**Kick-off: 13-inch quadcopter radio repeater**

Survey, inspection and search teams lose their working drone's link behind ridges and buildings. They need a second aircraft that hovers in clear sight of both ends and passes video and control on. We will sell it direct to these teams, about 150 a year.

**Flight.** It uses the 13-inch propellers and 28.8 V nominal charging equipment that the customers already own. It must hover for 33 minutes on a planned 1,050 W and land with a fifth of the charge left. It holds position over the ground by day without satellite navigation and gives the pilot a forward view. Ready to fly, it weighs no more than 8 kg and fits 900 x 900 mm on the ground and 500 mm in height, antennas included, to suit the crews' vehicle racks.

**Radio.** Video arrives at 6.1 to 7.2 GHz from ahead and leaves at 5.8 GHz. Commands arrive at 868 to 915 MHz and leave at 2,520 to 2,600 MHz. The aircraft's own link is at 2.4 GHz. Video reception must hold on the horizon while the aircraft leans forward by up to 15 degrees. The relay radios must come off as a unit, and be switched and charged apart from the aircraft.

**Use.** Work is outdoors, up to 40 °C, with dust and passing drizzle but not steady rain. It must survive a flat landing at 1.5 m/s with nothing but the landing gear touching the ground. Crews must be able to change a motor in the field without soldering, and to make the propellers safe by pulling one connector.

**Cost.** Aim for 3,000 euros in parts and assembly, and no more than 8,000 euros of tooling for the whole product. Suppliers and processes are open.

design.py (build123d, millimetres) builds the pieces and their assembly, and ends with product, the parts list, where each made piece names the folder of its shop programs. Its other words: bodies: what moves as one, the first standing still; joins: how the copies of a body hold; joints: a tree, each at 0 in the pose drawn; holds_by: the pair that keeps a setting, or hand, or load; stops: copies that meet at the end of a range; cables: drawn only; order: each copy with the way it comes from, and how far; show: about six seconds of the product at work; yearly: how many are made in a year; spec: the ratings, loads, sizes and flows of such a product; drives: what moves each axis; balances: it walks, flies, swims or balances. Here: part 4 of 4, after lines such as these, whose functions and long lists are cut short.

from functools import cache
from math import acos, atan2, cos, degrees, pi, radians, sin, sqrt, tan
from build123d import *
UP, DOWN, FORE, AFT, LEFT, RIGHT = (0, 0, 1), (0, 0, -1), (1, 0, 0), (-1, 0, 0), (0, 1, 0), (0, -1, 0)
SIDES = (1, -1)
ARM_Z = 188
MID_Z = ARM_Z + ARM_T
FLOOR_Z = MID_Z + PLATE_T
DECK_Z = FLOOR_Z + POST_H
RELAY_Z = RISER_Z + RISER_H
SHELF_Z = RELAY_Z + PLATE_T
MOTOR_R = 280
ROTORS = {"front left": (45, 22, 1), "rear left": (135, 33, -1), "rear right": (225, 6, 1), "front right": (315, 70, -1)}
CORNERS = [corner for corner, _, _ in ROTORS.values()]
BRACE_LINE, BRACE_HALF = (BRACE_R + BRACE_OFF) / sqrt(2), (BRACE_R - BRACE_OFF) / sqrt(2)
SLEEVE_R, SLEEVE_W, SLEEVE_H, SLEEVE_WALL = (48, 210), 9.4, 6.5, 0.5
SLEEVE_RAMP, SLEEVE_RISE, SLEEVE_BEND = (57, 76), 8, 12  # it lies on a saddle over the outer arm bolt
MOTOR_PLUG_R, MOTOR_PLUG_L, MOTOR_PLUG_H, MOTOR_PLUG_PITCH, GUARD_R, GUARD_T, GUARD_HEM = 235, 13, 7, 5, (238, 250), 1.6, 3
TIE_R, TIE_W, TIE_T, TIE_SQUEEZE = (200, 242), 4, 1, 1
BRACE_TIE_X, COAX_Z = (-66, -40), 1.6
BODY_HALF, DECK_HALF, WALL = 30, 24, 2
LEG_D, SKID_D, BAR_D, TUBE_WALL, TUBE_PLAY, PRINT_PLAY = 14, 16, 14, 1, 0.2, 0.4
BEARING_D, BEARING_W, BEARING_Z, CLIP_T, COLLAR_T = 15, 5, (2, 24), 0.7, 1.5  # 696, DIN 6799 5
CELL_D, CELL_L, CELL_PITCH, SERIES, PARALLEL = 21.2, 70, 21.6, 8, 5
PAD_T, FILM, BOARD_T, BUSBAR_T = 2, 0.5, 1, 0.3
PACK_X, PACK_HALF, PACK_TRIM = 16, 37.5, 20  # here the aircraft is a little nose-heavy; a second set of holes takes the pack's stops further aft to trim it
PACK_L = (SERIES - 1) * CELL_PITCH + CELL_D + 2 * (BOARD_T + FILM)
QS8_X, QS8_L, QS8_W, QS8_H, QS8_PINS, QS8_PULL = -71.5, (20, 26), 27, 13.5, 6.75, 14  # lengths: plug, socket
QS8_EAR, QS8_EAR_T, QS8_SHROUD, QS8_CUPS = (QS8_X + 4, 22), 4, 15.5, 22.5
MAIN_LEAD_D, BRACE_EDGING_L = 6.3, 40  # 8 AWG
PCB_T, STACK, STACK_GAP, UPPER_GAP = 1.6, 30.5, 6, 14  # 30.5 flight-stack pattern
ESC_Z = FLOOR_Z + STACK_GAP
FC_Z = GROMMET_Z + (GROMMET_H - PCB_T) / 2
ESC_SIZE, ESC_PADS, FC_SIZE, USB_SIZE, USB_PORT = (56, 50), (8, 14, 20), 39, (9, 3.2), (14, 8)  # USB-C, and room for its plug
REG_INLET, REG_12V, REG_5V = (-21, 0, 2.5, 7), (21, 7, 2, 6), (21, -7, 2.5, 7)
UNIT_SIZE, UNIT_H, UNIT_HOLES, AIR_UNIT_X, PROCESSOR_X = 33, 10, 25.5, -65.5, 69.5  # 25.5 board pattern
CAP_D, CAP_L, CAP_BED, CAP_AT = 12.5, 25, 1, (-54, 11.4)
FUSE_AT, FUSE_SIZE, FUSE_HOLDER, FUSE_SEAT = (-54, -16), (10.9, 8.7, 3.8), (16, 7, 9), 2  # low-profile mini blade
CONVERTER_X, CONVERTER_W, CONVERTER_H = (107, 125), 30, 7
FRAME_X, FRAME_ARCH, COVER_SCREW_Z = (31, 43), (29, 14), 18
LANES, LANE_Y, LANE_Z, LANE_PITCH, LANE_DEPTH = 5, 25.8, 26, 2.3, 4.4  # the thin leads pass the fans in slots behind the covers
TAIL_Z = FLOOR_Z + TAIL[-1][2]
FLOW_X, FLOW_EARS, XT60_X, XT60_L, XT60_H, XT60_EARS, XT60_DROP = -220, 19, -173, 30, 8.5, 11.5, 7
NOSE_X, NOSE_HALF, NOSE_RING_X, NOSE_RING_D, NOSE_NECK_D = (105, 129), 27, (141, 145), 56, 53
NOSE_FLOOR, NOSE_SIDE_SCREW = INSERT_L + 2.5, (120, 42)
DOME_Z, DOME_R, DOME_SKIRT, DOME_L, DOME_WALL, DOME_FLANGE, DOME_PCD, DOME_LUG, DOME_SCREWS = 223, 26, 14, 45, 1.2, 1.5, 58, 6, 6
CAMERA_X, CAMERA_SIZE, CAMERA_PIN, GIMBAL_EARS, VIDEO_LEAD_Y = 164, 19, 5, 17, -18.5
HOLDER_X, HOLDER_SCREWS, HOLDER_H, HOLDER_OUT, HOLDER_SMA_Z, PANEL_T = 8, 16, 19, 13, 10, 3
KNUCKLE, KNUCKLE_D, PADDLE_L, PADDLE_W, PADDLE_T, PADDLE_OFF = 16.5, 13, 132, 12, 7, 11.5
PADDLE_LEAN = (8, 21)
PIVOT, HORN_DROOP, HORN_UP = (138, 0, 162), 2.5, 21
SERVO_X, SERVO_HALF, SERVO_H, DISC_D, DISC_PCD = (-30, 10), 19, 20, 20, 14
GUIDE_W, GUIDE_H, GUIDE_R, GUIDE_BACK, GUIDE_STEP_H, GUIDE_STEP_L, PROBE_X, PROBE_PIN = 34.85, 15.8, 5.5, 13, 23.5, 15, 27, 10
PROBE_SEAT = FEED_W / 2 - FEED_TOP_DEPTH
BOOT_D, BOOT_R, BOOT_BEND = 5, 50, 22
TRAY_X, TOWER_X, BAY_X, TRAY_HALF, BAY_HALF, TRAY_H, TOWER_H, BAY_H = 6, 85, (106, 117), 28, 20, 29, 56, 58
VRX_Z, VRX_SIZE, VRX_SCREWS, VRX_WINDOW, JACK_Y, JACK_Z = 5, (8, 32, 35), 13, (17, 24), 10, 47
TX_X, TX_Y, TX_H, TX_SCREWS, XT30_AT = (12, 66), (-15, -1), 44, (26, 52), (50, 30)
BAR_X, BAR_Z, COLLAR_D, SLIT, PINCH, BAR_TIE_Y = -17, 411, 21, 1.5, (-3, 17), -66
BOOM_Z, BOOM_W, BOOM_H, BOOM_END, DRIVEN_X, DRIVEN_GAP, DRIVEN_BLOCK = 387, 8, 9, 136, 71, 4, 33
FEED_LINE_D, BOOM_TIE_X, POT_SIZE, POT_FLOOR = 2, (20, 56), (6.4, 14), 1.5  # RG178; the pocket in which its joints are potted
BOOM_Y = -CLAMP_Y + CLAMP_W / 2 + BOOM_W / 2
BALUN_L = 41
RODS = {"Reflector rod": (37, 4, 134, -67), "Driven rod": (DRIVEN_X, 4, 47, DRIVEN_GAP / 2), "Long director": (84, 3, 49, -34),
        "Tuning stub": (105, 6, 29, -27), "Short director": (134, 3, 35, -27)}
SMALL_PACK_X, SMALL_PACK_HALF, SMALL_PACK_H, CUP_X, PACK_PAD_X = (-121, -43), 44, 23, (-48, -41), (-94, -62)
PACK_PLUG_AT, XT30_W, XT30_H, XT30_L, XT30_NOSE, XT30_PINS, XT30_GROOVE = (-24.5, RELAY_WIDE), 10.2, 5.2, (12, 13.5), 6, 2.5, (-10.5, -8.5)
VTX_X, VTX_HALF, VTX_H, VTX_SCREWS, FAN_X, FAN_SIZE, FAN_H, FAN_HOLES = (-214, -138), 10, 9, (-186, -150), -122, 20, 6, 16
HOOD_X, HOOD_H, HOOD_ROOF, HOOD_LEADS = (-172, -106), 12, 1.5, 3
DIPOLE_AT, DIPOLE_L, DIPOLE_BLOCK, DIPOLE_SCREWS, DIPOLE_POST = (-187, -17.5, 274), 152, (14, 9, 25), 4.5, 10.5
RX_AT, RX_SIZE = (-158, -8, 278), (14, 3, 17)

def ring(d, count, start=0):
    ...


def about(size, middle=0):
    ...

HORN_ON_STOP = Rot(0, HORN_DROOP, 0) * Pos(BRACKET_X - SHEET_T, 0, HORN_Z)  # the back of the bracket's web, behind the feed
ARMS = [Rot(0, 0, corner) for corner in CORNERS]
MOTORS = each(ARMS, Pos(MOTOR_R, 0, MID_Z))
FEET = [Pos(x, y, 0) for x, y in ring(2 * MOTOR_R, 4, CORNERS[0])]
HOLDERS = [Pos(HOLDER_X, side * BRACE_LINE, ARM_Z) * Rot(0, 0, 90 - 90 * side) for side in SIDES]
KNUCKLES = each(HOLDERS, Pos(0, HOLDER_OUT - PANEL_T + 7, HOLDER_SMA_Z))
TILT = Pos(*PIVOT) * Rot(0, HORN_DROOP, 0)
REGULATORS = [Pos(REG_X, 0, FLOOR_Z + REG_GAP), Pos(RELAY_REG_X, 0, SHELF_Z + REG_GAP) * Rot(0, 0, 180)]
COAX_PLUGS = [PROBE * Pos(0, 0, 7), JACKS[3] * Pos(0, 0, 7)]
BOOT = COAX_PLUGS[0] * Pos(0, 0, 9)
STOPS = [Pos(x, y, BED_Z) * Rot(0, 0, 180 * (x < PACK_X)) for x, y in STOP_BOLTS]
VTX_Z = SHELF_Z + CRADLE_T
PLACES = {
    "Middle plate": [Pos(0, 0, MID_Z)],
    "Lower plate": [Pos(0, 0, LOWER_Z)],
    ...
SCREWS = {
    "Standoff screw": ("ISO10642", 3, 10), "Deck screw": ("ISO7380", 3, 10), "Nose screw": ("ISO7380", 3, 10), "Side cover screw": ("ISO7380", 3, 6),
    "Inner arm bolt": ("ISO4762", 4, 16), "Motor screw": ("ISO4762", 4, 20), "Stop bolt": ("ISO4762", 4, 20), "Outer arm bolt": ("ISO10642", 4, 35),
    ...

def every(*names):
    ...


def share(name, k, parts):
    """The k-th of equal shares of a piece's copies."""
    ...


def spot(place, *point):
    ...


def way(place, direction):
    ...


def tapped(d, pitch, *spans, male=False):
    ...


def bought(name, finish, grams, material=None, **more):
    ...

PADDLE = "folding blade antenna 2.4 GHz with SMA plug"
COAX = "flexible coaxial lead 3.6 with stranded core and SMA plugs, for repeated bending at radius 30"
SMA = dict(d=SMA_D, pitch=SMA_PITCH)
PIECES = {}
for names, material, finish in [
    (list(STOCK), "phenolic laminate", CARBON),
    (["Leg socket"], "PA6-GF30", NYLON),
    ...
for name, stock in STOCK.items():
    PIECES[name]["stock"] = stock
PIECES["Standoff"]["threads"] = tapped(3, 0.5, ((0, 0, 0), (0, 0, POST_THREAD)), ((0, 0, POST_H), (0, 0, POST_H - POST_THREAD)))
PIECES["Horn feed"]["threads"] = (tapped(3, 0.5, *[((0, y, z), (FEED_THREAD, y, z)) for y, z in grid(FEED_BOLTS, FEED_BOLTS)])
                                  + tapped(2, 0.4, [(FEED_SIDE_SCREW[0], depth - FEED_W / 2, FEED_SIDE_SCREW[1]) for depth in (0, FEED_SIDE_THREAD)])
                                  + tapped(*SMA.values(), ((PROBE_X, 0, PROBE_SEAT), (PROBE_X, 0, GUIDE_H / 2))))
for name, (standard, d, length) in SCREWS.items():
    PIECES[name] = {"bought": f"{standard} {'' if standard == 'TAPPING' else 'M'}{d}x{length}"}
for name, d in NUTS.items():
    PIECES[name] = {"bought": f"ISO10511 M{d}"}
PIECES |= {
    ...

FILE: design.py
    "Blade antenna": bought(PADDLE, "#26272a plastic", 12, "ABS"),
    "SMA jack": bought("SMA bulkhead jack", "gold", 3, "brass", threads=tapped(*SMA.values(), ((0, 0, 0), (0, 0, 12)), male=True)),
    "SMA nut": bought("SMA panel nut 1/4-36", "gold", 0.6, "brass", threads=tapped(*SMA.values(), ((0, 0, 0), (0, 0, 3)))),
    "Horn probe": bought("screw-in SMA jack with probe pin", "gold", 6, "brass", threads=tapped(*SMA.values(), ((0, 0, 0), (0, 0, GUIDE_H / 2 - PROBE_SEAT)), ((0, 0, 6), (0, 0, 12)), male=True)),
    "Coax plug": bought(COAX, "nickel", 3, "brass", threads=tapped(*SMA.values(), ((0, 0, 0), (0, 0, 5)))),
    "Plug boot": bought(COAX, "black rubber", 0.5, "PVC"),
}

SPINNING = ["Motor bell", "Motor flux ring", "Motor magnet", "Motor shaft", "Shaft clip", "Bearing inner ring"]
MOTOR_PARTS = ["Motor base", "Motor stator", "Motor winding", "Bearing outer ring"] + SPINNING
PROPELLERS = ["Propeller CCW-1", "Propeller CW-1", "Propeller CCW-2", "Propeller CW-2"]
BATTERY_PARTS = every("Battery sleeve", "Battery cell", "Series busbar", "End busbar", "Battery end board", "Pack fuse")
BODIES = {
    "frame": ["Middle plate-1"],
    **{f"{name} rotor": [c for part in SPINNING + ["Propeller nut"] for c in share(part, k, 4)] + [PROPELLERS[k]] for k, name in enumerate(ROTORS)},
    "camera": ["Camera-1"],
    "left antenna": ["Blade antenna-1"],
    "right antenna": ["Blade antenna-2"],
    "horn": every("Servo output", "Horn bracket", "Disc screw", "Horn feed", "Feed screw", "Feed side screw", "Horn half", "Horn cover", "Horn probe", "Plug boot") + ["Coax plug-1"],
}

JOINS = [
    *[[plug, f"Skid-{k // 2 + 1}", "press"] for k, plug in enumerate(every("Skid plug"))],
    *[[plug, "Crossbar-1", "press"] for plug in every("Crossbar plug")],
    *[[insert, "Nose-1", "press"] for insert in every("Nose insert")],  # knurled and melted in
    *[[insert, "Strap bridge-1", "press"] for insert in every("Bridge insert")],  # knurled and melted in
    *[[insert, "Tail-1", "press"] for insert in every("Tail insert")],  # knurled and melted in
    *[[insert, f"{('Front', 'Rear')[k // 2]} fan frame-1", "press"] for k, insert in enumerate(every("Frame insert"))],  # knurled and melted in
    *[[nut, "Middle plate-1", "press"] for nut in every("Arm nut")],
    *[[limiter, f"Leg socket-{k // 4 + 1}", "press"] for k, limiter in enumerate(every("Compression limiter"))],  # it springs open in its hole
    *[[tie, f"Brace-{k % 2 * 2 + 1}", "tie"] for k, tie in enumerate(every("Brace tie"))],
    *[[tie, arm, "tie"] for name in ("Root tie", "Cable tie") for tie, arm in zip(every(name), every("Arm"))],  # round the lead sleeve too
    *[[tie, held, "tie"] for name in ("Arm", "Lead guard") for tie, held in zip(every("Guard tie"), every(name))],
    *[[socket, plug, "press"] for socket, plug in zip(every("Motor socket"), every("Motor plug"))],  # held by its sprung contacts and pulled by hand
    *[[buffer, stop, "glue"] for buffer, stop in zip(every("Stop buffer"), every("Battery stop"))],
    ["Finger buffer-1", "Servo hanger-1", "glue"],
    ["Crossbar tie-1", "Crossbar-1", "tie"],
    *[[tie, "Antenna boom-1", "tie"] for tie in every("Boom tie")],
    *[[strap, held, "tie"] for strap in every("Battery strap") for held in ("Battery sleeve-1", "Battery plate-1")],
    *[["Repeater strap-1", held, "tie"] for held in ("Repeater pack-1", "Strap bridge-1")],
    *[[clamp, "Crossbar-1", "clamp"] for clamp in every("Hoop", "Crossbar clamp")],
    *[[rod, "Antenna boom-1", "glue"] for rod in every(*RODS)],
    *[[half, other, kind] for half in every("Horn half") for other, kind in (("Horn feed-1", "weld"), ("Horn cover-1", "glue"))],  # TIG welds; the cover's glue is elastic
    ["Horn half-1", "Horn half-2", "weld"],
    *[[bar, f"Battery cell-{k * PARALLEL + 3}", "weld"] for k, bar in enumerate(every("Series busbar"))],  # spot welded to all ten of its cells
    *[[bar, f"Battery cell-{k * PARALLEL + 3}", "weld"] for k, bar in zip((0, SERIES - 1), every("End busbar"))],  # to all five
    *[[mesh, cover, "glue"] for mesh, cover in zip(every("Intake mesh"), every("Left cover", "Right cover"))],
    *[[saddle, "Middle plate-1", "glue"] for saddle in every("Lead saddle")],
    ["Brace edging-1", "Brace-2", "glue"],
    ["Pack fuse-1", "Battery end board-2", "glue"],  # and soldered to its copper
    ["Battery pad-1", "Battery plate-1", "glue"],
    ["Pack pad-1", "Repeater deck-1", "glue"],
    ["Capacitor-1", "Middle plate-1", "glue"],
    ["Fuse holder-1", "Middle plate-1", "glue"],
    ["Servo converter-1", "Nose-1", "glue"],
    ["Service fuse-1", "Fuse holder-1", "press"],  # held by its sprung contacts and pulled by hand
    ["Battery plug-1", "Battery socket-1", "press"],  # held by its sprung contacts and pulled by hand
    ["Repeater plug-1", "Repeater socket-1", "press"],  # held by its sprung contacts and pulled by hand
    ["Transmitter plug-1", "Control transmitter-1", "press"],  # held by its sprung contacts and pulled by hand
]


def put(what, direction=None, travel=40):
    """One step: copies, or all copies of a piece, that come from a direction."""
    names = [c for w in ([what] if isinstance(what, str) else what) for c in (every(w) if w in PLACES else [w])]
    return {"put": names, **({"from": list(direction), "travel": travel} if direction else {})}


def drive_in(*names):
    """Screws, nuts and plugs come along their own axes; those that share a direction go in together."""
    steps = {}
    for name in names:
        piece, _, number = name.rpartition("-")
        for copy, place in [(name, PLACES[piece][int(number) - 1])] if number.isdigit() else zip(every(name), PLACES[name]):
            steps.setdefault((tuple(way(place, UP)), copy.rpartition("-")[0]), []).append(copy)
    return [put(group, direction, SCREWS[piece][2] + 6 if piece in SCREWS else 16) for (direction, piece), group in steps.items()]


def tied(name):
    return {"put": every(name), "in_place": "tied"}


def group(name, steps, direction, travel):
    return [{"group": name, "steps": steps}, put(f"@{name}", direction, travel)]


def landing_skid(k):
    corners = [c for c in range(4) if FEET[c].position.Y * SIDES[k] > 0]
    steps = [put(f"Skid-{k + 1}")]
    for c in corners:
        steps += [put(f"Tee-{c + 1}", FORE if FEET[c].position.X > 0 else AFT, 100), put(f"Leg-{c + 1}", UP, 30)]
        steps += drive_in(*share("Tee bolt", c, 4), *share("Tee nut", c, 4))
    return group(f"skid {k + 1}", steps + drive_in(*share("Skid plug", k, 2)), DOWN, 60)


def battery_stop(k):
    return [*group(f"battery stop {k + 1}", [put(f"Battery stop-{k + 1}"), put(f"Stop buffer-{k + 1}", way(STOPS[k], AFT), 10)], DOWN, 30), *drive_in(f"Stop bolt-{k + 1}"),
            {"put": [f"Stop nut-{k + 1}"], "path": [[0, 0, 7], [0, 30 * SIDES[k % 2], 0], [0, 0, -60]]}]


def fan_unit(k, frame):
    return group(frame.lower(), [put(frame), *drive_in(*share("Frame insert", k, 2)), put(f"Body fan-{k + 1}", (SIDES[k], 0, 0), 20),
                                 *drive_in(*share("Body fan screw", k, 2), *share("Body fan nut", k, 2))], UP, 60)


def fitted_cover(k, cover):
    side = SIDES[k]
    return [{"group": cover.lower(), "steps": [put(cover), put(f"Intake mesh-{k + 1}", (0, -side, 0), 10)]},
            {"put": [f"@{cover.lower()}"], "path": [[0, side * 6.5, 0], [0, 0, 9.5], [0, side * 60, 0], [0, 0, 60]]}]


HORN_WAY = lambda direction: way(TILT, direction)
ORDER = [
    put("Middle plate"), put(["Battery lead edging", "Servo lead edging"], UP, 10), *drive_in("Arm nut"),
    *drive_in("Stack bolt"), put("Stack spacer", UP), *drive_in(*share("Board bolt", 0, 2), *share("Board spacer", 0, 2)), put("Standoff", UP), *drive_in("Standoff screw"),
    *group("tail", [put("Tail"), *drive_in("Tail insert"), put(["Optical camera", "Service socket"], DOWN), *drive_in("Tail screw")], UP, 60),
    put("Battery socket", DOWN), *drive_in("Socket bolt"),
    put("Arm", DOWN), put("Lower plate", DOWN), *drive_in("Inner arm bolt"),
    put("Battery spacer", DOWN), *group("battery plate", [put("Battery plate"), put("Battery pad", DOWN), *battery_stop(2)], DOWN, 40), *drive_in("Outer arm bolt"),
    *[step for k in range(2) for step in group(f"side brace {k + 1}", [
        put(f"Antenna holder-{k + 1}"), {"put": [f"SMA jack-{k + 1}"], "path": [way(HOLDERS[k], (0, -30, 0))]}, *drive_in(f"SMA nut-{k + 1}"),
        put(f"Brace-{2 * k + 1}", DOWN), *drive_in(*share("Holder screw", k, 2))], DOWN, 60)],
    put(["Brace-2", "Brace-4"], DOWN), *drive_in("Brace bolt", "Brace nut"), put("Brace edging", FORE, 10),
    *[put([c for part in MOTOR_PARTS for c in share(part, k, 4)], UP) for k in range(4)],
    *[step for k in range(4) for step in group(f"leg socket {k + 1}", [put(f"Leg socket-{k + 1}"), put(share("Compression limiter", k, 4), UP, 25)], DOWN, 40)],
    *drive_in("Motor screw"),
    *landing_skid(0), *landing_skid(1), *drive_in("Leg screw"),
    # The speed controller comes with its leads soldered on, and its motor leads end in their sockets
    put(["Speed controller", "Controller heat sink"], UP), put("Upper spacer", UP),
    {"put": ["Capacitor-1"], "path": [[0, 0, 14], [0, -4, 0], [0, 0, 40]]}, *group("fuse", [put("Fuse holder"), put("Service fuse", RIGHT, 12)], UP, 60),
    put("Motor plug", UP), *[put(f"Motor socket-{k + 1}", way(arm, AFT), 12) for k, arm in enumerate(ARMS)], put("Lead guard", UP), tied("Guard tie"),
    put("Lead saddle", UP), put("Lead sleeve", UP), tied("Root tie"), tied("Cable tie"), tied("Brace tie"),
    *group("flight controller", [put("Flight controller"), put("Grommet", UP, 10), put("Grommet eyelet", UP, 10)], UP, 40), *drive_in("Stack nut"),
    put("Regulator board-1", UP), *drive_in(*share("Board nut", 0, 2)), *fan_unit(0, "Front fan frame"), *fan_unit(1, "Rear fan frame"),
    *group("nose", [put("Nose"), *drive_in("Nose insert", "Nose side screw"), put("Servo converter", AFT), put(["Gimbal", "Camera"], FORE), *drive_in("Gimbal screw"),
                    put("Dome", FORE, 70), *drive_in("Dome screw")], UP, 70),
    *group("hanger", [put("Servo hanger"), put("Finger buffer", way(HORN_ON_STOP, FORE), 12)], DOWN, 40), *drive_in("Nose screw"),
    put(["Servo case", "Servo output"], FORE, 70), *drive_in("Servo screw"), *battery_stop(0), *battery_stop(1),
    *group("top deck", [put("Top deck"), put(["Air unit", "Optical processor"], DOWN), *drive_in("Unit screw")], UP, 40), *drive_in("Deck screw"),
    *group("riser", [put("Riser"), put("Riser tube", UP, 50), *drive_in("Riser screw")], UP, 40),
    *group("repeater", [
        put("Repeater deck"), put("Pack lead edging", UP, 10),
        *group("radio tray", [put("Radio tray"), {"put": ["Video receiver-1"], "path": [[-22, 0, 0], [0, 0, 70]]}, *drive_in("Receiver screw", "Bay screw"),
                              put(["SMA jack-3", "SMA jack-4"], AFT, 30), *drive_in("SMA nut-3", "SMA nut-4"),
                              put("Control transmitter", UP, 60), *drive_in(*share("Transmitter screw", 0, 2))], UP, 20),
        *group("transmitter", [put("Transmitter cradle"), put(["Video transmitter", "Fan"], UP), *drive_in(*share("Transmitter screw", 1, 2), "Fan screw"),
                               put("Transmitter cover", UP), *drive_in("Cover screw"), put(["Dipole", "Control receiver"], RIGHT),
                               *drive_in("Dipole screw", "Control receiver screw")], UP, 120),
        *drive_in("Tray screw", *share("Board bolt", 1, 2)), *drive_in(*share("Board spacer", 1, 2)), put("Regulator board-2", UP), *drive_in(*share("Board nut", 1, 2)),
        *group("bridge", [put("Strap bridge"), *drive_in("Bridge insert")], UP, 40), *drive_in("Bridge screw"),
        put("Pack pad", DOWN), *group("pack cup", [put("Pack cup"), put("Repeater socket", UP, 10)], DOWN, 40), *drive_in("Cup screw"),
        *group("hoop", [put("Hoop"), put("Crossbar", LEFT, 220), *drive_in("Pinch bolt", "Pinch nut")], UP, 40), *drive_in("Hoop screw"),
    ], UP, 120),
    *drive_in("Riser bolt"), {"put": ["Transmitter plug-1"], "path": [[0, -5.5, 0], [0, 0, 40]]},
    # The leads are plugged in from the open sides; the covers go on over them, and come off again with all else in place
    *fitted_cover(0, "Left cover"), *fitted_cover(1, "Right cover"), *drive_in("Side cover screw"),
    put("Crossbar clamp-1", RIGHT, 90), put("Crossbar clamp-2", LEFT, 90), *drive_in("Clamp screw", "Crossbar plug"),
    *group("rod antenna", [put("Antenna boom"), put([name for name in RODS if name != "Driven rod"], DOWN, 90), put("Driven rod", LEFT, 10), tied("Boom tie")], DOWN, 12),
    *drive_in("Boom bolt", "Spare clamp bolt", "Boom nut"), tied("Crossbar tie"),
    *group("horn", [put("Horn feed"), put("Horn half-1", HORN_WAY(FORE)), put("Horn half-2", HORN_WAY(FORE)), put("Horn cover", HORN_WAY(FORE)), *drive_in("Horn probe", "Feed side screw"),
                    put("Horn bracket", HORN_WAY(AFT)), *drive_in("Feed screw")], HORN_WAY(FORE), 60),
    *drive_in("Disc screw", "Coax plug-2"), {"put": ["Coax plug-1", "Plug boot-1"], "path": [HORN_WAY((0, 0, 6)), [0, -60, 0], [250, 0, 60]]},
    put("Stalk antenna", AFT), *[put([f"Antenna knuckle-{k + 1}", f"Blade antenna-{k + 1}"], (0, side, 0), 120) for k, side in enumerate(SIDES)],
    {"put": ["Repeater pack-1"], "path": [[-6, 0, 0], [0, -110, 0]]}, tied("Repeater strap"), put("Repeater plug", LEFT, 12),
    put(BATTERY_PARTS, DOWN), tied("Battery strap"), {"put": ["Battery plug-1"], "path": [[-QS8_PULL, 0, 0], [0, -30, 0], [0, 0, -60]]},
    put(PROPELLERS, UP), *drive_in("Propeller nut"),
]


RED = "#a3202a"
POLES_OF_PAIR = ((RED, -1), ("black", 1))


def lead(d, colour, *points):
    """A cable through points (x, y, z) of the frame, or (x, y, z, body); it runs smoothly from each to the next."""
    spots = [Vector(*p[:3]) for p in points]
    steps = [(b - a).normalized() for a, b in zip(spots, spots[1:])]
    ways = [(a + b).normalized() for a, b in zip(steps[:1] + steps, steps + steps[-1:])]
    return {"d": d, "finish": f"{colour} rubber", "through": [[p[3] if len(p) > 3 else "frame", [round(v, 2) for v in s], [round(v, 3) for v in w]] for p, s, w in zip(points, spots, ways)]}


def twin(d, beside, *points):
    """A red and a black lead side by side."""
    return [lead(d, colour, *[tuple(Vector(p) + Vector(beside) * side) for p in points]) for colour, side in POLES_OF_PAIR]


def battery_lead(colour, side):
    """From the flight battery to its plug; the two leads part round the battery plate's tongue."""
    plug = QS8_X - QS8_L[0]
    return lead(MAIN_LEAD_D, colour, *[(x, side * y, z) for x, y, z in [
        (PACK_X - PACK_L / 2 + FILM, QS8_PINS, 141), (-88, 8, 141), (-102, 10.5, 144.5), (-111.5, 12.5, 155), (-113, 13.5, 167), (-109.5, 12, 179), (-101.5, 9, 186.6),
        (plug - 2, QS8_PINS, QS8_Z - 0.1), (plug, QS8_PINS, QS8_Z)]])


def pack_lead(colour, side):
    """From the repeater's pack through the slot of its cup, and in a slack loop to its plug."""
    x, end = PACK_PLUG_AT[0] + side * XT30_PINS, PACK_PLUG_AT[1] + XT30_L[0]
    return lead(1.6, colour, (SMALL_PACK_X[1], -side, RELAY_Z - 12), (-37, 0.5 - side, RELAY_Z - 12), (x - 3, 8 - side, RELAY_Z - 12), (x, 22, RELAY_Z - 11.5), (x, 42, RELAY_Z - 13),
                (x, end + 6, RELAY_Z - 16), (x, end + 14, RELAY_Z - 11), (x, end + 10, XT30_Z - 0.8), (x, end + 3, XT30_Z), (x, end, XT30_Z))


def socket_lead(colour, side):
    """From the repeater's socket up through the deck to the regulator."""
    x, start, inlet = PACK_PLUG_AT[0] + side * XT30_PINS, PACK_PLUG_AT[1] - XT30_L[1], terminal(1, REG_INLET)
    over = [(-33, 0, 299), (-41, 0, 308), (-51, 0, 309), above(inlet, 3.5), inlet]
    return lead(1.6, colour, (x, start, XT30_Z), (x, start - 4, XT30_Z), (x - 2, 13, XT30_Z - 1.5), (-28.5 + side, 5.5 - side, XT30_Z + 0.5), (-30 + side, 1.5 - side, SHELF_Z + 2),
                *[(u, v - side, w) for u, v, w in over])


def motor_leads(k):
    """From the speed controller through the sleeve to the socket, and from the plug to the motor."""
    sx, sy = (1 if v > 0 else -1 for v in ring(2, 4, CORNERS[0])[k])
    top, z, pin = ESC_Z + PCB_T + 1.2, MID_Z + (SLEEVE_H - TIE_SQUEEZE) / 2, MID_Z + MOTOR_PLUG_H / 2
    (crest, foot), (inner, outer) = SLEEVE_RAMP, about(2 * MOTOR_PLUG_L, MOTOR_PLUG_R)
    for pad, row in zip(ESC_PADS, (1, 0, -1)):
        along = lambda r, z, pitch=2.6: spot(ARMS[k], r, row * pitch * sx * sy, z)
        yield lead(2.4, "black", (sx * pad, sy * 22.5, top), (sx * (0.6 * pad + 12.5), sy * (30 - pad / 6), top), along(SLEEVE_R[0] - 2, z + SLEEVE_RISE), along(crest - 2, z + SLEEVE_RISE),
                   along((crest + foot) / 2 + 1, z + SLEEVE_RISE / 2), along(foot + 3, z), along(foot + 8, z), along(SLEEVE_R[1] - 4, z), along(SLEEVE_R[1], z),
                   along(inner - 2, pin, MOTOR_PLUG_PITCH), along(inner, pin, MOTOR_PLUG_PITCH))
        yield lead(2.4, "black", along(outer, pin, MOTOR_PLUG_PITCH), along(outer + 2, pin, MOTOR_PLUG_PITCH), along(MOTOR_R - 18, z + 1, 3))


def lane(side, k, *xs):
    """Points on the k-th way through the slots of the fan frames, counted from below."""
    return [(x, side * LANE_Y, FLOOR_Z + LANE_Z + k * LANE_PITCH) for x in xs]


def antenna_lead(side):
    top = ARM_Z + COAX_Z
    return lead(1.8, "black", (-60, side * UNIT_EDGE, UNIT_Z - 3), (-58.5, side * 22, UNIT_Z - 4), *lane(side, 1, -49, -44, -30), (-17, side * 23.5, 221), (-12, side * 24.2, 213.5), (-12, side * 30, 209.8),
                (-16, side * 38, 208.5), (-36, side * 56, 204), (-66, side * 84, 199), (-98, side * 116, 193), (-97, side * 130, top + 1.5), (-70, side * BRACE_LINE, top),
                (-30, side * BRACE_LINE, top), (-8, side * 123, 194), (HOLDER_X, side * 127, ARM_Z + HOLDER_SMA_Z), (HOLDER_X, side * (BRACE_LINE + 3), ARM_Z + HOLDER_SMA_Z))


def terminal(board, socket, pair=0):
    """The middle of a pair of pins, at the top of a regulator's socket."""
    x, y, pitch, height = socket
    return tuple(spot(REGULATORS[board], x, y + pair * pitch, PCB_T + height))


def rod_joint(side):
    """Where a tail is soldered to the upper or the lower driven rod."""
    return DRIVEN_X, BOOM_Y + RODS["Driven rod"][1] / 2, BOOM_Z + side * (DRIVEN_GAP / 2 + 1)


def above(point, rise):
    return point[0], point[1], point[2] + rise


FC_TOP, FC_EDGE, UNIT_Z, UNIT_EDGE = FC_Z + PCB_T + 1.5, FC_SIZE / 2, DECK_Z - UNIT_H / 2, UNIT_SIZE / 2
ESC_TOP, QS8_Z, XT30_Z, HOOD_LEAD_Z = ESC_Z + PCB_T, MID_Z - QS8_H / 2, RELAY_Z - XT30_H / 2, VTX_Z + FAN_H + 1.3
FUSE_Z, CONVERTER_Z = FLOOR_Z + FUSE_HOLDER[2] / 2, FLOOR_Z + NOSE_FLOOR + CONVERTER_H / 2
FEED_LINE_Y, BALUN_R = BOOM_Y + (BOOM_W + FEED_LINE_D) / 2, BALUN_L / (2 * pi)
PINS, TURNED_PINS = ((0, side, 0) for side in SIDES)

SERVICE_WAY = [(XT60_X + XT60_L / 2, TAIL_Z - XT60_DROP - XT60_H / 2), (-150, 204), (-141, 213), (-130, 219), (-112, 217), (-95, 208)]
SERVO_WAY = [(98.5, 0, 202), (99, 0, 194), (103, 0, 186), (114, 0, 181), (118, 0, PIVOT[2] + SERVO_H / 2)]
BOOT_END = BOOT * Pos(BOOT_R, 0, 0) * Rot(0, BOOT_BEND, 0) * Pos(-BOOT_R, 0, 0)

# Carrier
#   28.8 V, 43 to 60 A in hover and 160 A at the motors' peak torque: flight battery with its 250 A fuse > QS8 plug, 180 A (the stop) > 8 AWG > speed controller and capacitor
#     a blown fuse would drop the aircraft, so this one blows only on a short; the speed controller limits each motor to 42 A and the flight controller watches the pack's voltage
#     branches: 10 A blade fuse > service socket; regulator 1, with a 3 A fuse at its inlet; servo converter, with its own fuse
#   each motor: one 80 A channel of the speed controller, three 16 AWG leads in the arm's sleeve, a 60 A plug; speed and current go over the ribbon to the flight controller
#   12 V, 1.2 A from regulator 1: both body fans, and the air unit, which takes the camera's video, feeds both blade antennas and talks to the flight controller
#   5 V, 1.7 A of 3.5 from regulator 1: optical processor with its downward camera, and flight controller, which passes 0.4 A on with a signal to the gimbal
#   7.4 V, 2.3 A of 5 at stall from the servo converter: the horn servo alone; only its signal comes from the flight controller
# Repeater
#   14.4 V, 1.4 A: repeater pack with its protection > XT30 plug, 15 A (it switches the repeater, and goes to the charger with the pack) > regulator 2, with a 3 A fuse at its inlet
#   12 V, 1.2 A from regulator 2: video transmitter (whose 5 V output feeds its fan) and control transmitter
#   5 V, 0.5 A from regulator 2: video receiver and control receiver
#   video: horn > blue coaxial lead > receiver > transmitter > stalk antenna; control: dipole > receiver, 868 to 915 MHz > transmitter, 2520 to 2600 MHz > balun > rod antenna
CABLES = [
    *[battery_lead(colour, side) for colour, side in POLES_OF_PAIR],
    *twin(MAIN_LEAD_D, (0, QS8_PINS, 0), (QS8_X + QS8_CUPS, 0, MID_Z - 1), (-48.2, 0, 199), (-45, 0, 204.8), (-39.5, 0, 208.7), (-33.5, 0, 209.8), (-27, 0, ESC_TOP + MAIN_LEAD_D / 2)),
    *[cable for k in range(4) for cable in motor_leads(k)],
    # Service socket, fuse and capacitor
    lead(2.4, RED, *[(x, -3.6, z) for x, z in SERVICE_WAY], (-72, -7, FUSE_Z), (-62, -10, FUSE_Z), (FUSE_AT[0] - 3, FUSE_AT[1], FUSE_Z)),
    lead(2.4, RED, (FUSE_AT[0] + 3, FUSE_AT[1], FUSE_Z), (-48, -13, FUSE_Z), (-42, -12, FUSE_Z), (-32, -10.5, ESC_Z - 1.2)),
    lead(2.4, "black", *[(x, 3.6, z) for x, z in SERVICE_WAY], (-80, 1.5, 205), (-60, 0.5, 204), (-42, 0.5, 204), (-32, 3.2, ESC_Z - 1.2)),
    lead(1.3, RED, (CAP_AT[0], CAP_AT[1] + 1, 203), (-42, 12.3, 201.8), (-35, 7, 200.8), (-32, -1, 201), (-29, -6, ESC_Z - 0.7)),
    lead(1.3, "black", (CAP_AT[0], CAP_AT[1] + 1, 208), (-42, 12.5, 208.3), (-33, 11.2, ESC_TOP + 0.7)),
    # From the speed controller to both converters and to the flight controller
    *twin(1.6, PINS, (25, 11, ESC_TOP + 0.8), (23, 19, 213), (23.5, 24, 221), *lane(1, 0, 30, 35, 40, 44), (53, 20, 223), (52, 6, 220.5), above(terminal(0, REG_INLET), 5), terminal(0, REG_INLET)),
    *twin(1.6, PINS, (25, -11, ESC_TOP + 0.8), (23, -19, 213), (23.5, -24, 221), *lane(-1, 0, 30, 44), (84, -22, 221), (98, -13, 214), (104, -10, CONVERTER_Z), (CONVERTER_X[0], -10, CONVERTER_Z)),
    lead(1.2, "white", (25, 0, ESC_TOP + 3), (26.5, 0, 216), (26, 0, 222), (22, 0, FC_TOP), (FC_EDGE, 0, FC_TOP)),
    # 12 V and 5 V
    *twin(1.3, PINS, terminal(0, REG_12V, 1), above(terminal(0, REG_12V, 1), 6), (84, 18, 223), (66, 24, 233), *lane(1, 4, 50, 44, -44, -48), (-52, 22, UNIT_Z - 1), (-53, UNIT_EDGE, UNIT_Z)),
    *twin(0.9, (0, 0.5, 0), terminal(0, REG_12V, -1), above(terminal(0, REG_12V, -1), 6), (80, 16, 221), (64, 23, 230), *lane(1, 3, 50, 44, -40, -44), (-47, 22, 232), (-47, 17, 231), (-FRAME_X[1], 14.3, 231)),
    *twin(0.9, (0, 0.5, 0), terminal(0, REG_12V, -1), above(terminal(0, REG_12V, -1), 5), (82, 8, 218), (60, 13, 217), (FRAME_X[1], 14.3, 218)),
    *twin(1.3, PINS, terminal(0, REG_5V, 1), above(terminal(0, REG_5V, 1), 6), (82, -13, 222), (66, -22, 226), *lane(-1, 1, 50, 44, 30, 16), (8, -24, FC_TOP + 0.5), (6, -FC_EDGE, FC_TOP)),
    *twin(1.3, PINS, terminal(0, REG_5V, -1), above(terminal(0, REG_5V, -1), 8), (95, -9.5, 232), (92, -9.5, UNIT_Z - 0.5), (PROCESSOR_X + UNIT_EDGE, -9.5, UNIT_Z)),
    # Horn servo
    *twin(1.2, (0, 1.3, 0), (CONVERTER_X[0], 0, CONVERTER_Z), (101.5, 0, CONVERTER_Z - 1.5), *SERVO_WAY),
    lead(1.2, "#d07a20", (0, FC_EDGE, FC_TOP), (2, 24, FC_TOP + 1), *lane(1, 2, 14, 30, 44), (80, 21, 224), (94, 13, 221), (98.5, 3, 212), *SERVO_WAY),
    # Signals
    lead(1.6, "grey", (-6, FC_EDGE, FC_TOP), (-8, 24, FC_TOP), *lane(1, 0, -15, -30, -44), (-52, 24, 229), (-56, 21, UNIT_Z - 3), (-56.5, UNIT_EDGE, UNIT_Z - 1)),
    lead(1.6, "grey", (0, -FC_EDGE, FC_TOP), (2, -24, FC_TOP + 1), *lane(-1, 2, 14, 30, 44, 50), (62, -23, UNIT_Z - 2), (65, -UNIT_EDGE, UNIT_Z)),
    lead(1.6, "black", (6, FC_EDGE, FC_TOP), (8, 24, FC_TOP + 0.5), *lane(1, 1, 16, 30, 44), (80, 21, 226.5), (98, 13, 225), (120, 3, DOME_Z), (138, 1.5, DOME_Z), (NOSE_RING_X[1] + 2, 3, DOME_Z)),
    lead(1.8, "black", (-54, -UNIT_EDGE, UNIT_Z), (-52.5, -22, UNIT_Z - 1), *lane(-1, 4, -47, -44, 44, 48), (66, -25.5, 231), (84, -21, 228), (98, -14, 225), (124, -14, DOME_Z),
         (NOSE_RING_X[0], VIDEO_LEAD_Y, DOME_Z), (CAMERA_X - 7, VIDEO_LEAD_Y, DOME_Z), (CAMERA_X - 2, VIDEO_LEAD_Y + 2, DOME_Z), (CAMERA_X, -CAMERA_SIZE / 2 - 2.5, DOME_Z, "camera"), (CAMERA_X, -CAMERA_SIZE / 2, DOME_Z, "camera")),
    lead(1.8, "black", (FLOW_X, 0, TAIL_Z), (FLOW_X + 3, -1.5, 218), (FLOW_X + 16, -7, 220), (-180, -8, 221), (-130, -8, 221.5), (-104, -13, 225), (-88, -19, 228), (-66, -24, 230),
         *lane(-1, 3, -48, -44, 44, 48), (55, -23, UNIT_Z - 2), (58, -UNIT_EDGE, UNIT_Z)),
    *[antenna_lead(side) for side in SIDES],
    # Repeater
    *[run(colour, side) for run in (pack_lead, socket_lead) for colour, side in POLES_OF_PAIR],
    *twin(1.3, TURNED_PINS, terminal(1, REG_12V, -1), above(terminal(1, REG_12V, -1), 4), (-103, -4, 305), (-109, -HOOD_LEADS, HOOD_LEAD_Z), (-130, -HOOD_LEADS, HOOD_LEAD_Z), (VTX_X[1], -HOOD_LEADS, HOOD_LEAD_Z)),
    *twin(1.3, TURNED_PINS, terminal(1, REG_12V, 1), above(terminal(1, REG_12V, 1), 9), (-84, -10, 314), (-40, -16, 312), (0, -20, 319), (26, -19, 322), (34, -17.5, SHELF_Z + XT30_AT[1]), (XT30_AT[0] - 9, -17.5, SHELF_Z + XT30_AT[1])),
    *twin(1.3, TURNED_PINS, terminal(1, REG_5V, -1), above(terminal(1, REG_5V, -1), 9), (-84, 6, 314), (-40, 9, 308), (6, 10, 304), (60, 8, 304), (BAY_X[1] - PANEL_T - VRX_SIZE[0], 6, 304)),
    *twin(1.1, TURNED_PINS, terminal(1, REG_5V, 1), above(terminal(1, REG_5V, 1), 3), (-101, 9, 305.5), (-105, 16, 303), (-112, 21, 295), (-130, 20, 281), (-144, 4, 275), (-146, -8, 276), (RX_AT[0] + RX_SIZE[0] / 2, RX_AT[1] - 1.5, 276)),
    *twin(1.6, (0, 1, 0), (VTX_X[1], HOOD_LEADS, HOOD_LEAD_Z), (-128, HOOD_LEADS, HOOD_LEAD_Z), (-112, HOOD_LEADS, HOOD_LEAD_Z), (-107, HOOD_LEADS, HOOD_LEAD_Z + 0.3), (-100, 0, 308), (-88, 0, 316), (-64, 0, 329), (-20, 3, 334), (30, 4, 326), (54, 3, 329), (69, 3, 340), (86, 3, 343),
          (96, 3, 332), (BAY_X[1] - PANEL_T - VRX_SIZE[0], 3, 322)),
    *twin(0.9, (0, 0, 0.5), (VTX_X[1], -8, VTX_Z + 3), (FAN_X - FAN_SIZE / 2, -8, VTX_Z + 3)),
    lead(1.1, "#c9b830", (RX_AT[0] + RX_SIZE[0] / 2, RX_AT[1] - 1.5, 281), (-146, -15, 281), (-132, -20, 287), (-104, -24, 292), (-70, -24, 294), (-20, -16, 300), (0, -10, 319), (TX_X[0] + 4, -8, 321)),
    lead(1.1, "grey", (DIPOLE_AT[0] + DIPOLE_BLOCK[0] / 2, DIPOLE_AT[1], 272), (-173, -14, 274), (RX_AT[0] - RX_SIZE[0] / 2, RX_AT[1] - 1.5, 276)),
    lead(FEED_LINE_D, "#4a3d28", (50, -8, SHELF_Z + WALL + TX_H), (47, -8, 342), (34, -10, 343), (8, -24, 344), (-8, -26.5, 352), (-17, -28.5, 366), (-17, -32, 390), (-18, -42, 401),
         *[(BAR_X, BAR_TIE_Y + dy, BAR_Z - (BAR_D + FEED_LINE_D) / 2) for dy in (8, 1.5, -1.5)], (-13.5, -74, 401), (-4, -77.5, 394), (8, FEED_LINE_Y + 0.5, BOOM_Z + 0.8), *[(x, FEED_LINE_Y, BOOM_Z) for x in (BOOM_TIE_X[0] - 4, *BOOM_TIE_X, DRIVEN_X - 3)]),
    # The feed line's core goes to the upper rod, the balun's core from rod to rod, and the three screens are joined. All is soldered on the bench, laid into the boom and potted
    lead(FEED_LINE_D, "#4a3d28", *[(DRIVEN_X + BALUN_R * sin(radians(a)), FEED_LINE_Y + BALUN_R * (1 - cos(radians(a))), BOOM_Z + DRIVEN_GAP / 2 * (1 - a / 180)) for a in range(0, 361, 45)]),
    lead(0.7, "#b87333", (DRIVEN_X - 3, FEED_LINE_Y, BOOM_Z), (DRIVEN_X - 1.5, BOOM_Y + 3.5, BOOM_Z + 1), rod_joint(1)),
    *[lead(0.7, "#b87333", (DRIVEN_X, FEED_LINE_Y, BOOM_Z + side * DRIVEN_GAP / 2), rod_joint(side)) for side in SIDES],
    *[lead(1.8, "#b89a55", (BAY_X[1] - PANEL_T - 7, side * JACK_Y, SHELF_Z + JACK_Z), (100, side * JACK_Y, SHELF_Z + JACK_Z - 1), (95, side * JACK_Y, 325), (100, side * JACK_Y, 316),
           (BAY_X[1] - PANEL_T - VRX_SIZE[0], side * JACK_Y, 315)) for side in SIDES],
    lead(3.6, "#1c7fd0", tuple(spot(COAX_PLUGS[1], 0, 0, 9)), (146, -10, 332), (172, -8, 327), (198, -5, 313), (217, -2, 291), (225, 1, 264), (223, 3, 238), (218, 3, 221),
         (*spot(BOOT_END, 0, 0, 2), "horn"), (*spot(BOOT_END, 0, 0, 0), "horn")),
]

product = {
    "name": "13-inch quadcopter radio repeater drone",
    "yearly": 150,
    "pieces": PIECES,
    "bodies": BODIES,
    "joins": JOINS,
    "joints": [
        *[{"name": f"{name} rotor", "type": "hinge", "on": "frame", "moves": f"{name} rotor", "at": spot(motor, 0, 0, BEARING_Z[1]), "axis": list(UP)} for name, motor in zip(ROTORS, MOTORS)],
        # Upward it keeps the horizon in view while the aircraft leans into its flight; from 13 degrees down it sees past the horn's sides only
        {"name": "camera tilt", "type": "hinge", "on": "frame", "moves": "camera", "at": [CAMERA_X, 0, DOME_Z], "axis": list(LEFT), "range": [-45, 90]},
        # The blade antennas fold from upright to level on their own friction knuckles
        *[{"name": f"{name} antenna fold", "type": "hinge", "on": "frame", "moves": f"{name} antenna", "at": spot(knuckle, 0, KNUCKLE, 0), "axis": way(knuckle, FORE),
           "range": [-fold, 90 - fold], "holds_by": [f"Antenna knuckle-{k + 1}", f"Blade antenna-{k + 1}"]}
          for k, (name, knuckle, fold) in enumerate(zip(("left", "right"), KNUCKLES, PADDLE_LEAN))],
        # The horn lands on its stop, so that the hanger takes the shock and not the gears; without power it sinks there. From there its beam, 20 degrees high,
        # reaches 12 below the horizon; raised, it stays level while the aircraft leans into its flight
        {"name": "horn tilt", "type": "hinge", "on": "frame", "moves": "horn", "at": list(PIVOT), "axis": list(LEFT), "range": [-HORN_UP, 0]},
    ],
    "stops": [{"joint": "horn tilt", "at": 0, "between": ["Horn bracket-1", "Finger buffer-1"]}],
    "drives": [
        *[{"joint": f"{name} rotor", "by": [f"Motor stator-{k + 1}", f"Motor bell-{k + 1}"], "rated": 0.5, "peak": 1.0, "speed": 54000} for k, name in enumerate(ROTORS)],
        {"joint": "camera tilt", "by": ["Gimbal-1", "Camera-1"], "rated": 0.01, "peak": 0.02, "speed": 60},
        {"joint": "horn tilt", "by": ["Servo case-1", "Servo output-1"], "rated": 1.1, "peak": 3.4, "speed": 60},
    ],
    "balances": True,
    "cables": CABLES,
    "order": ORDER,
    "show": [
        {"move": {f"{name} rotor": hand * 720 * (k + 1) for name, (_, _, hand) in ROTORS.items()} | tilt, "seconds": 2, "steady": True}
        for k, tilt in enumerate([{"camera tilt": -45, "horn tilt": -HORN_UP}, {"camera tilt": 45, "horn tilt": -HORN_UP / 3}, {"camera tilt": 0, "horn tilt": 0}])
    ],
    "spec": {"grams": 6200, "volts": 28.8, "watts": 1050, "run_hours": 0.55, "rpm": 5500, "use": "outdoor"},
}
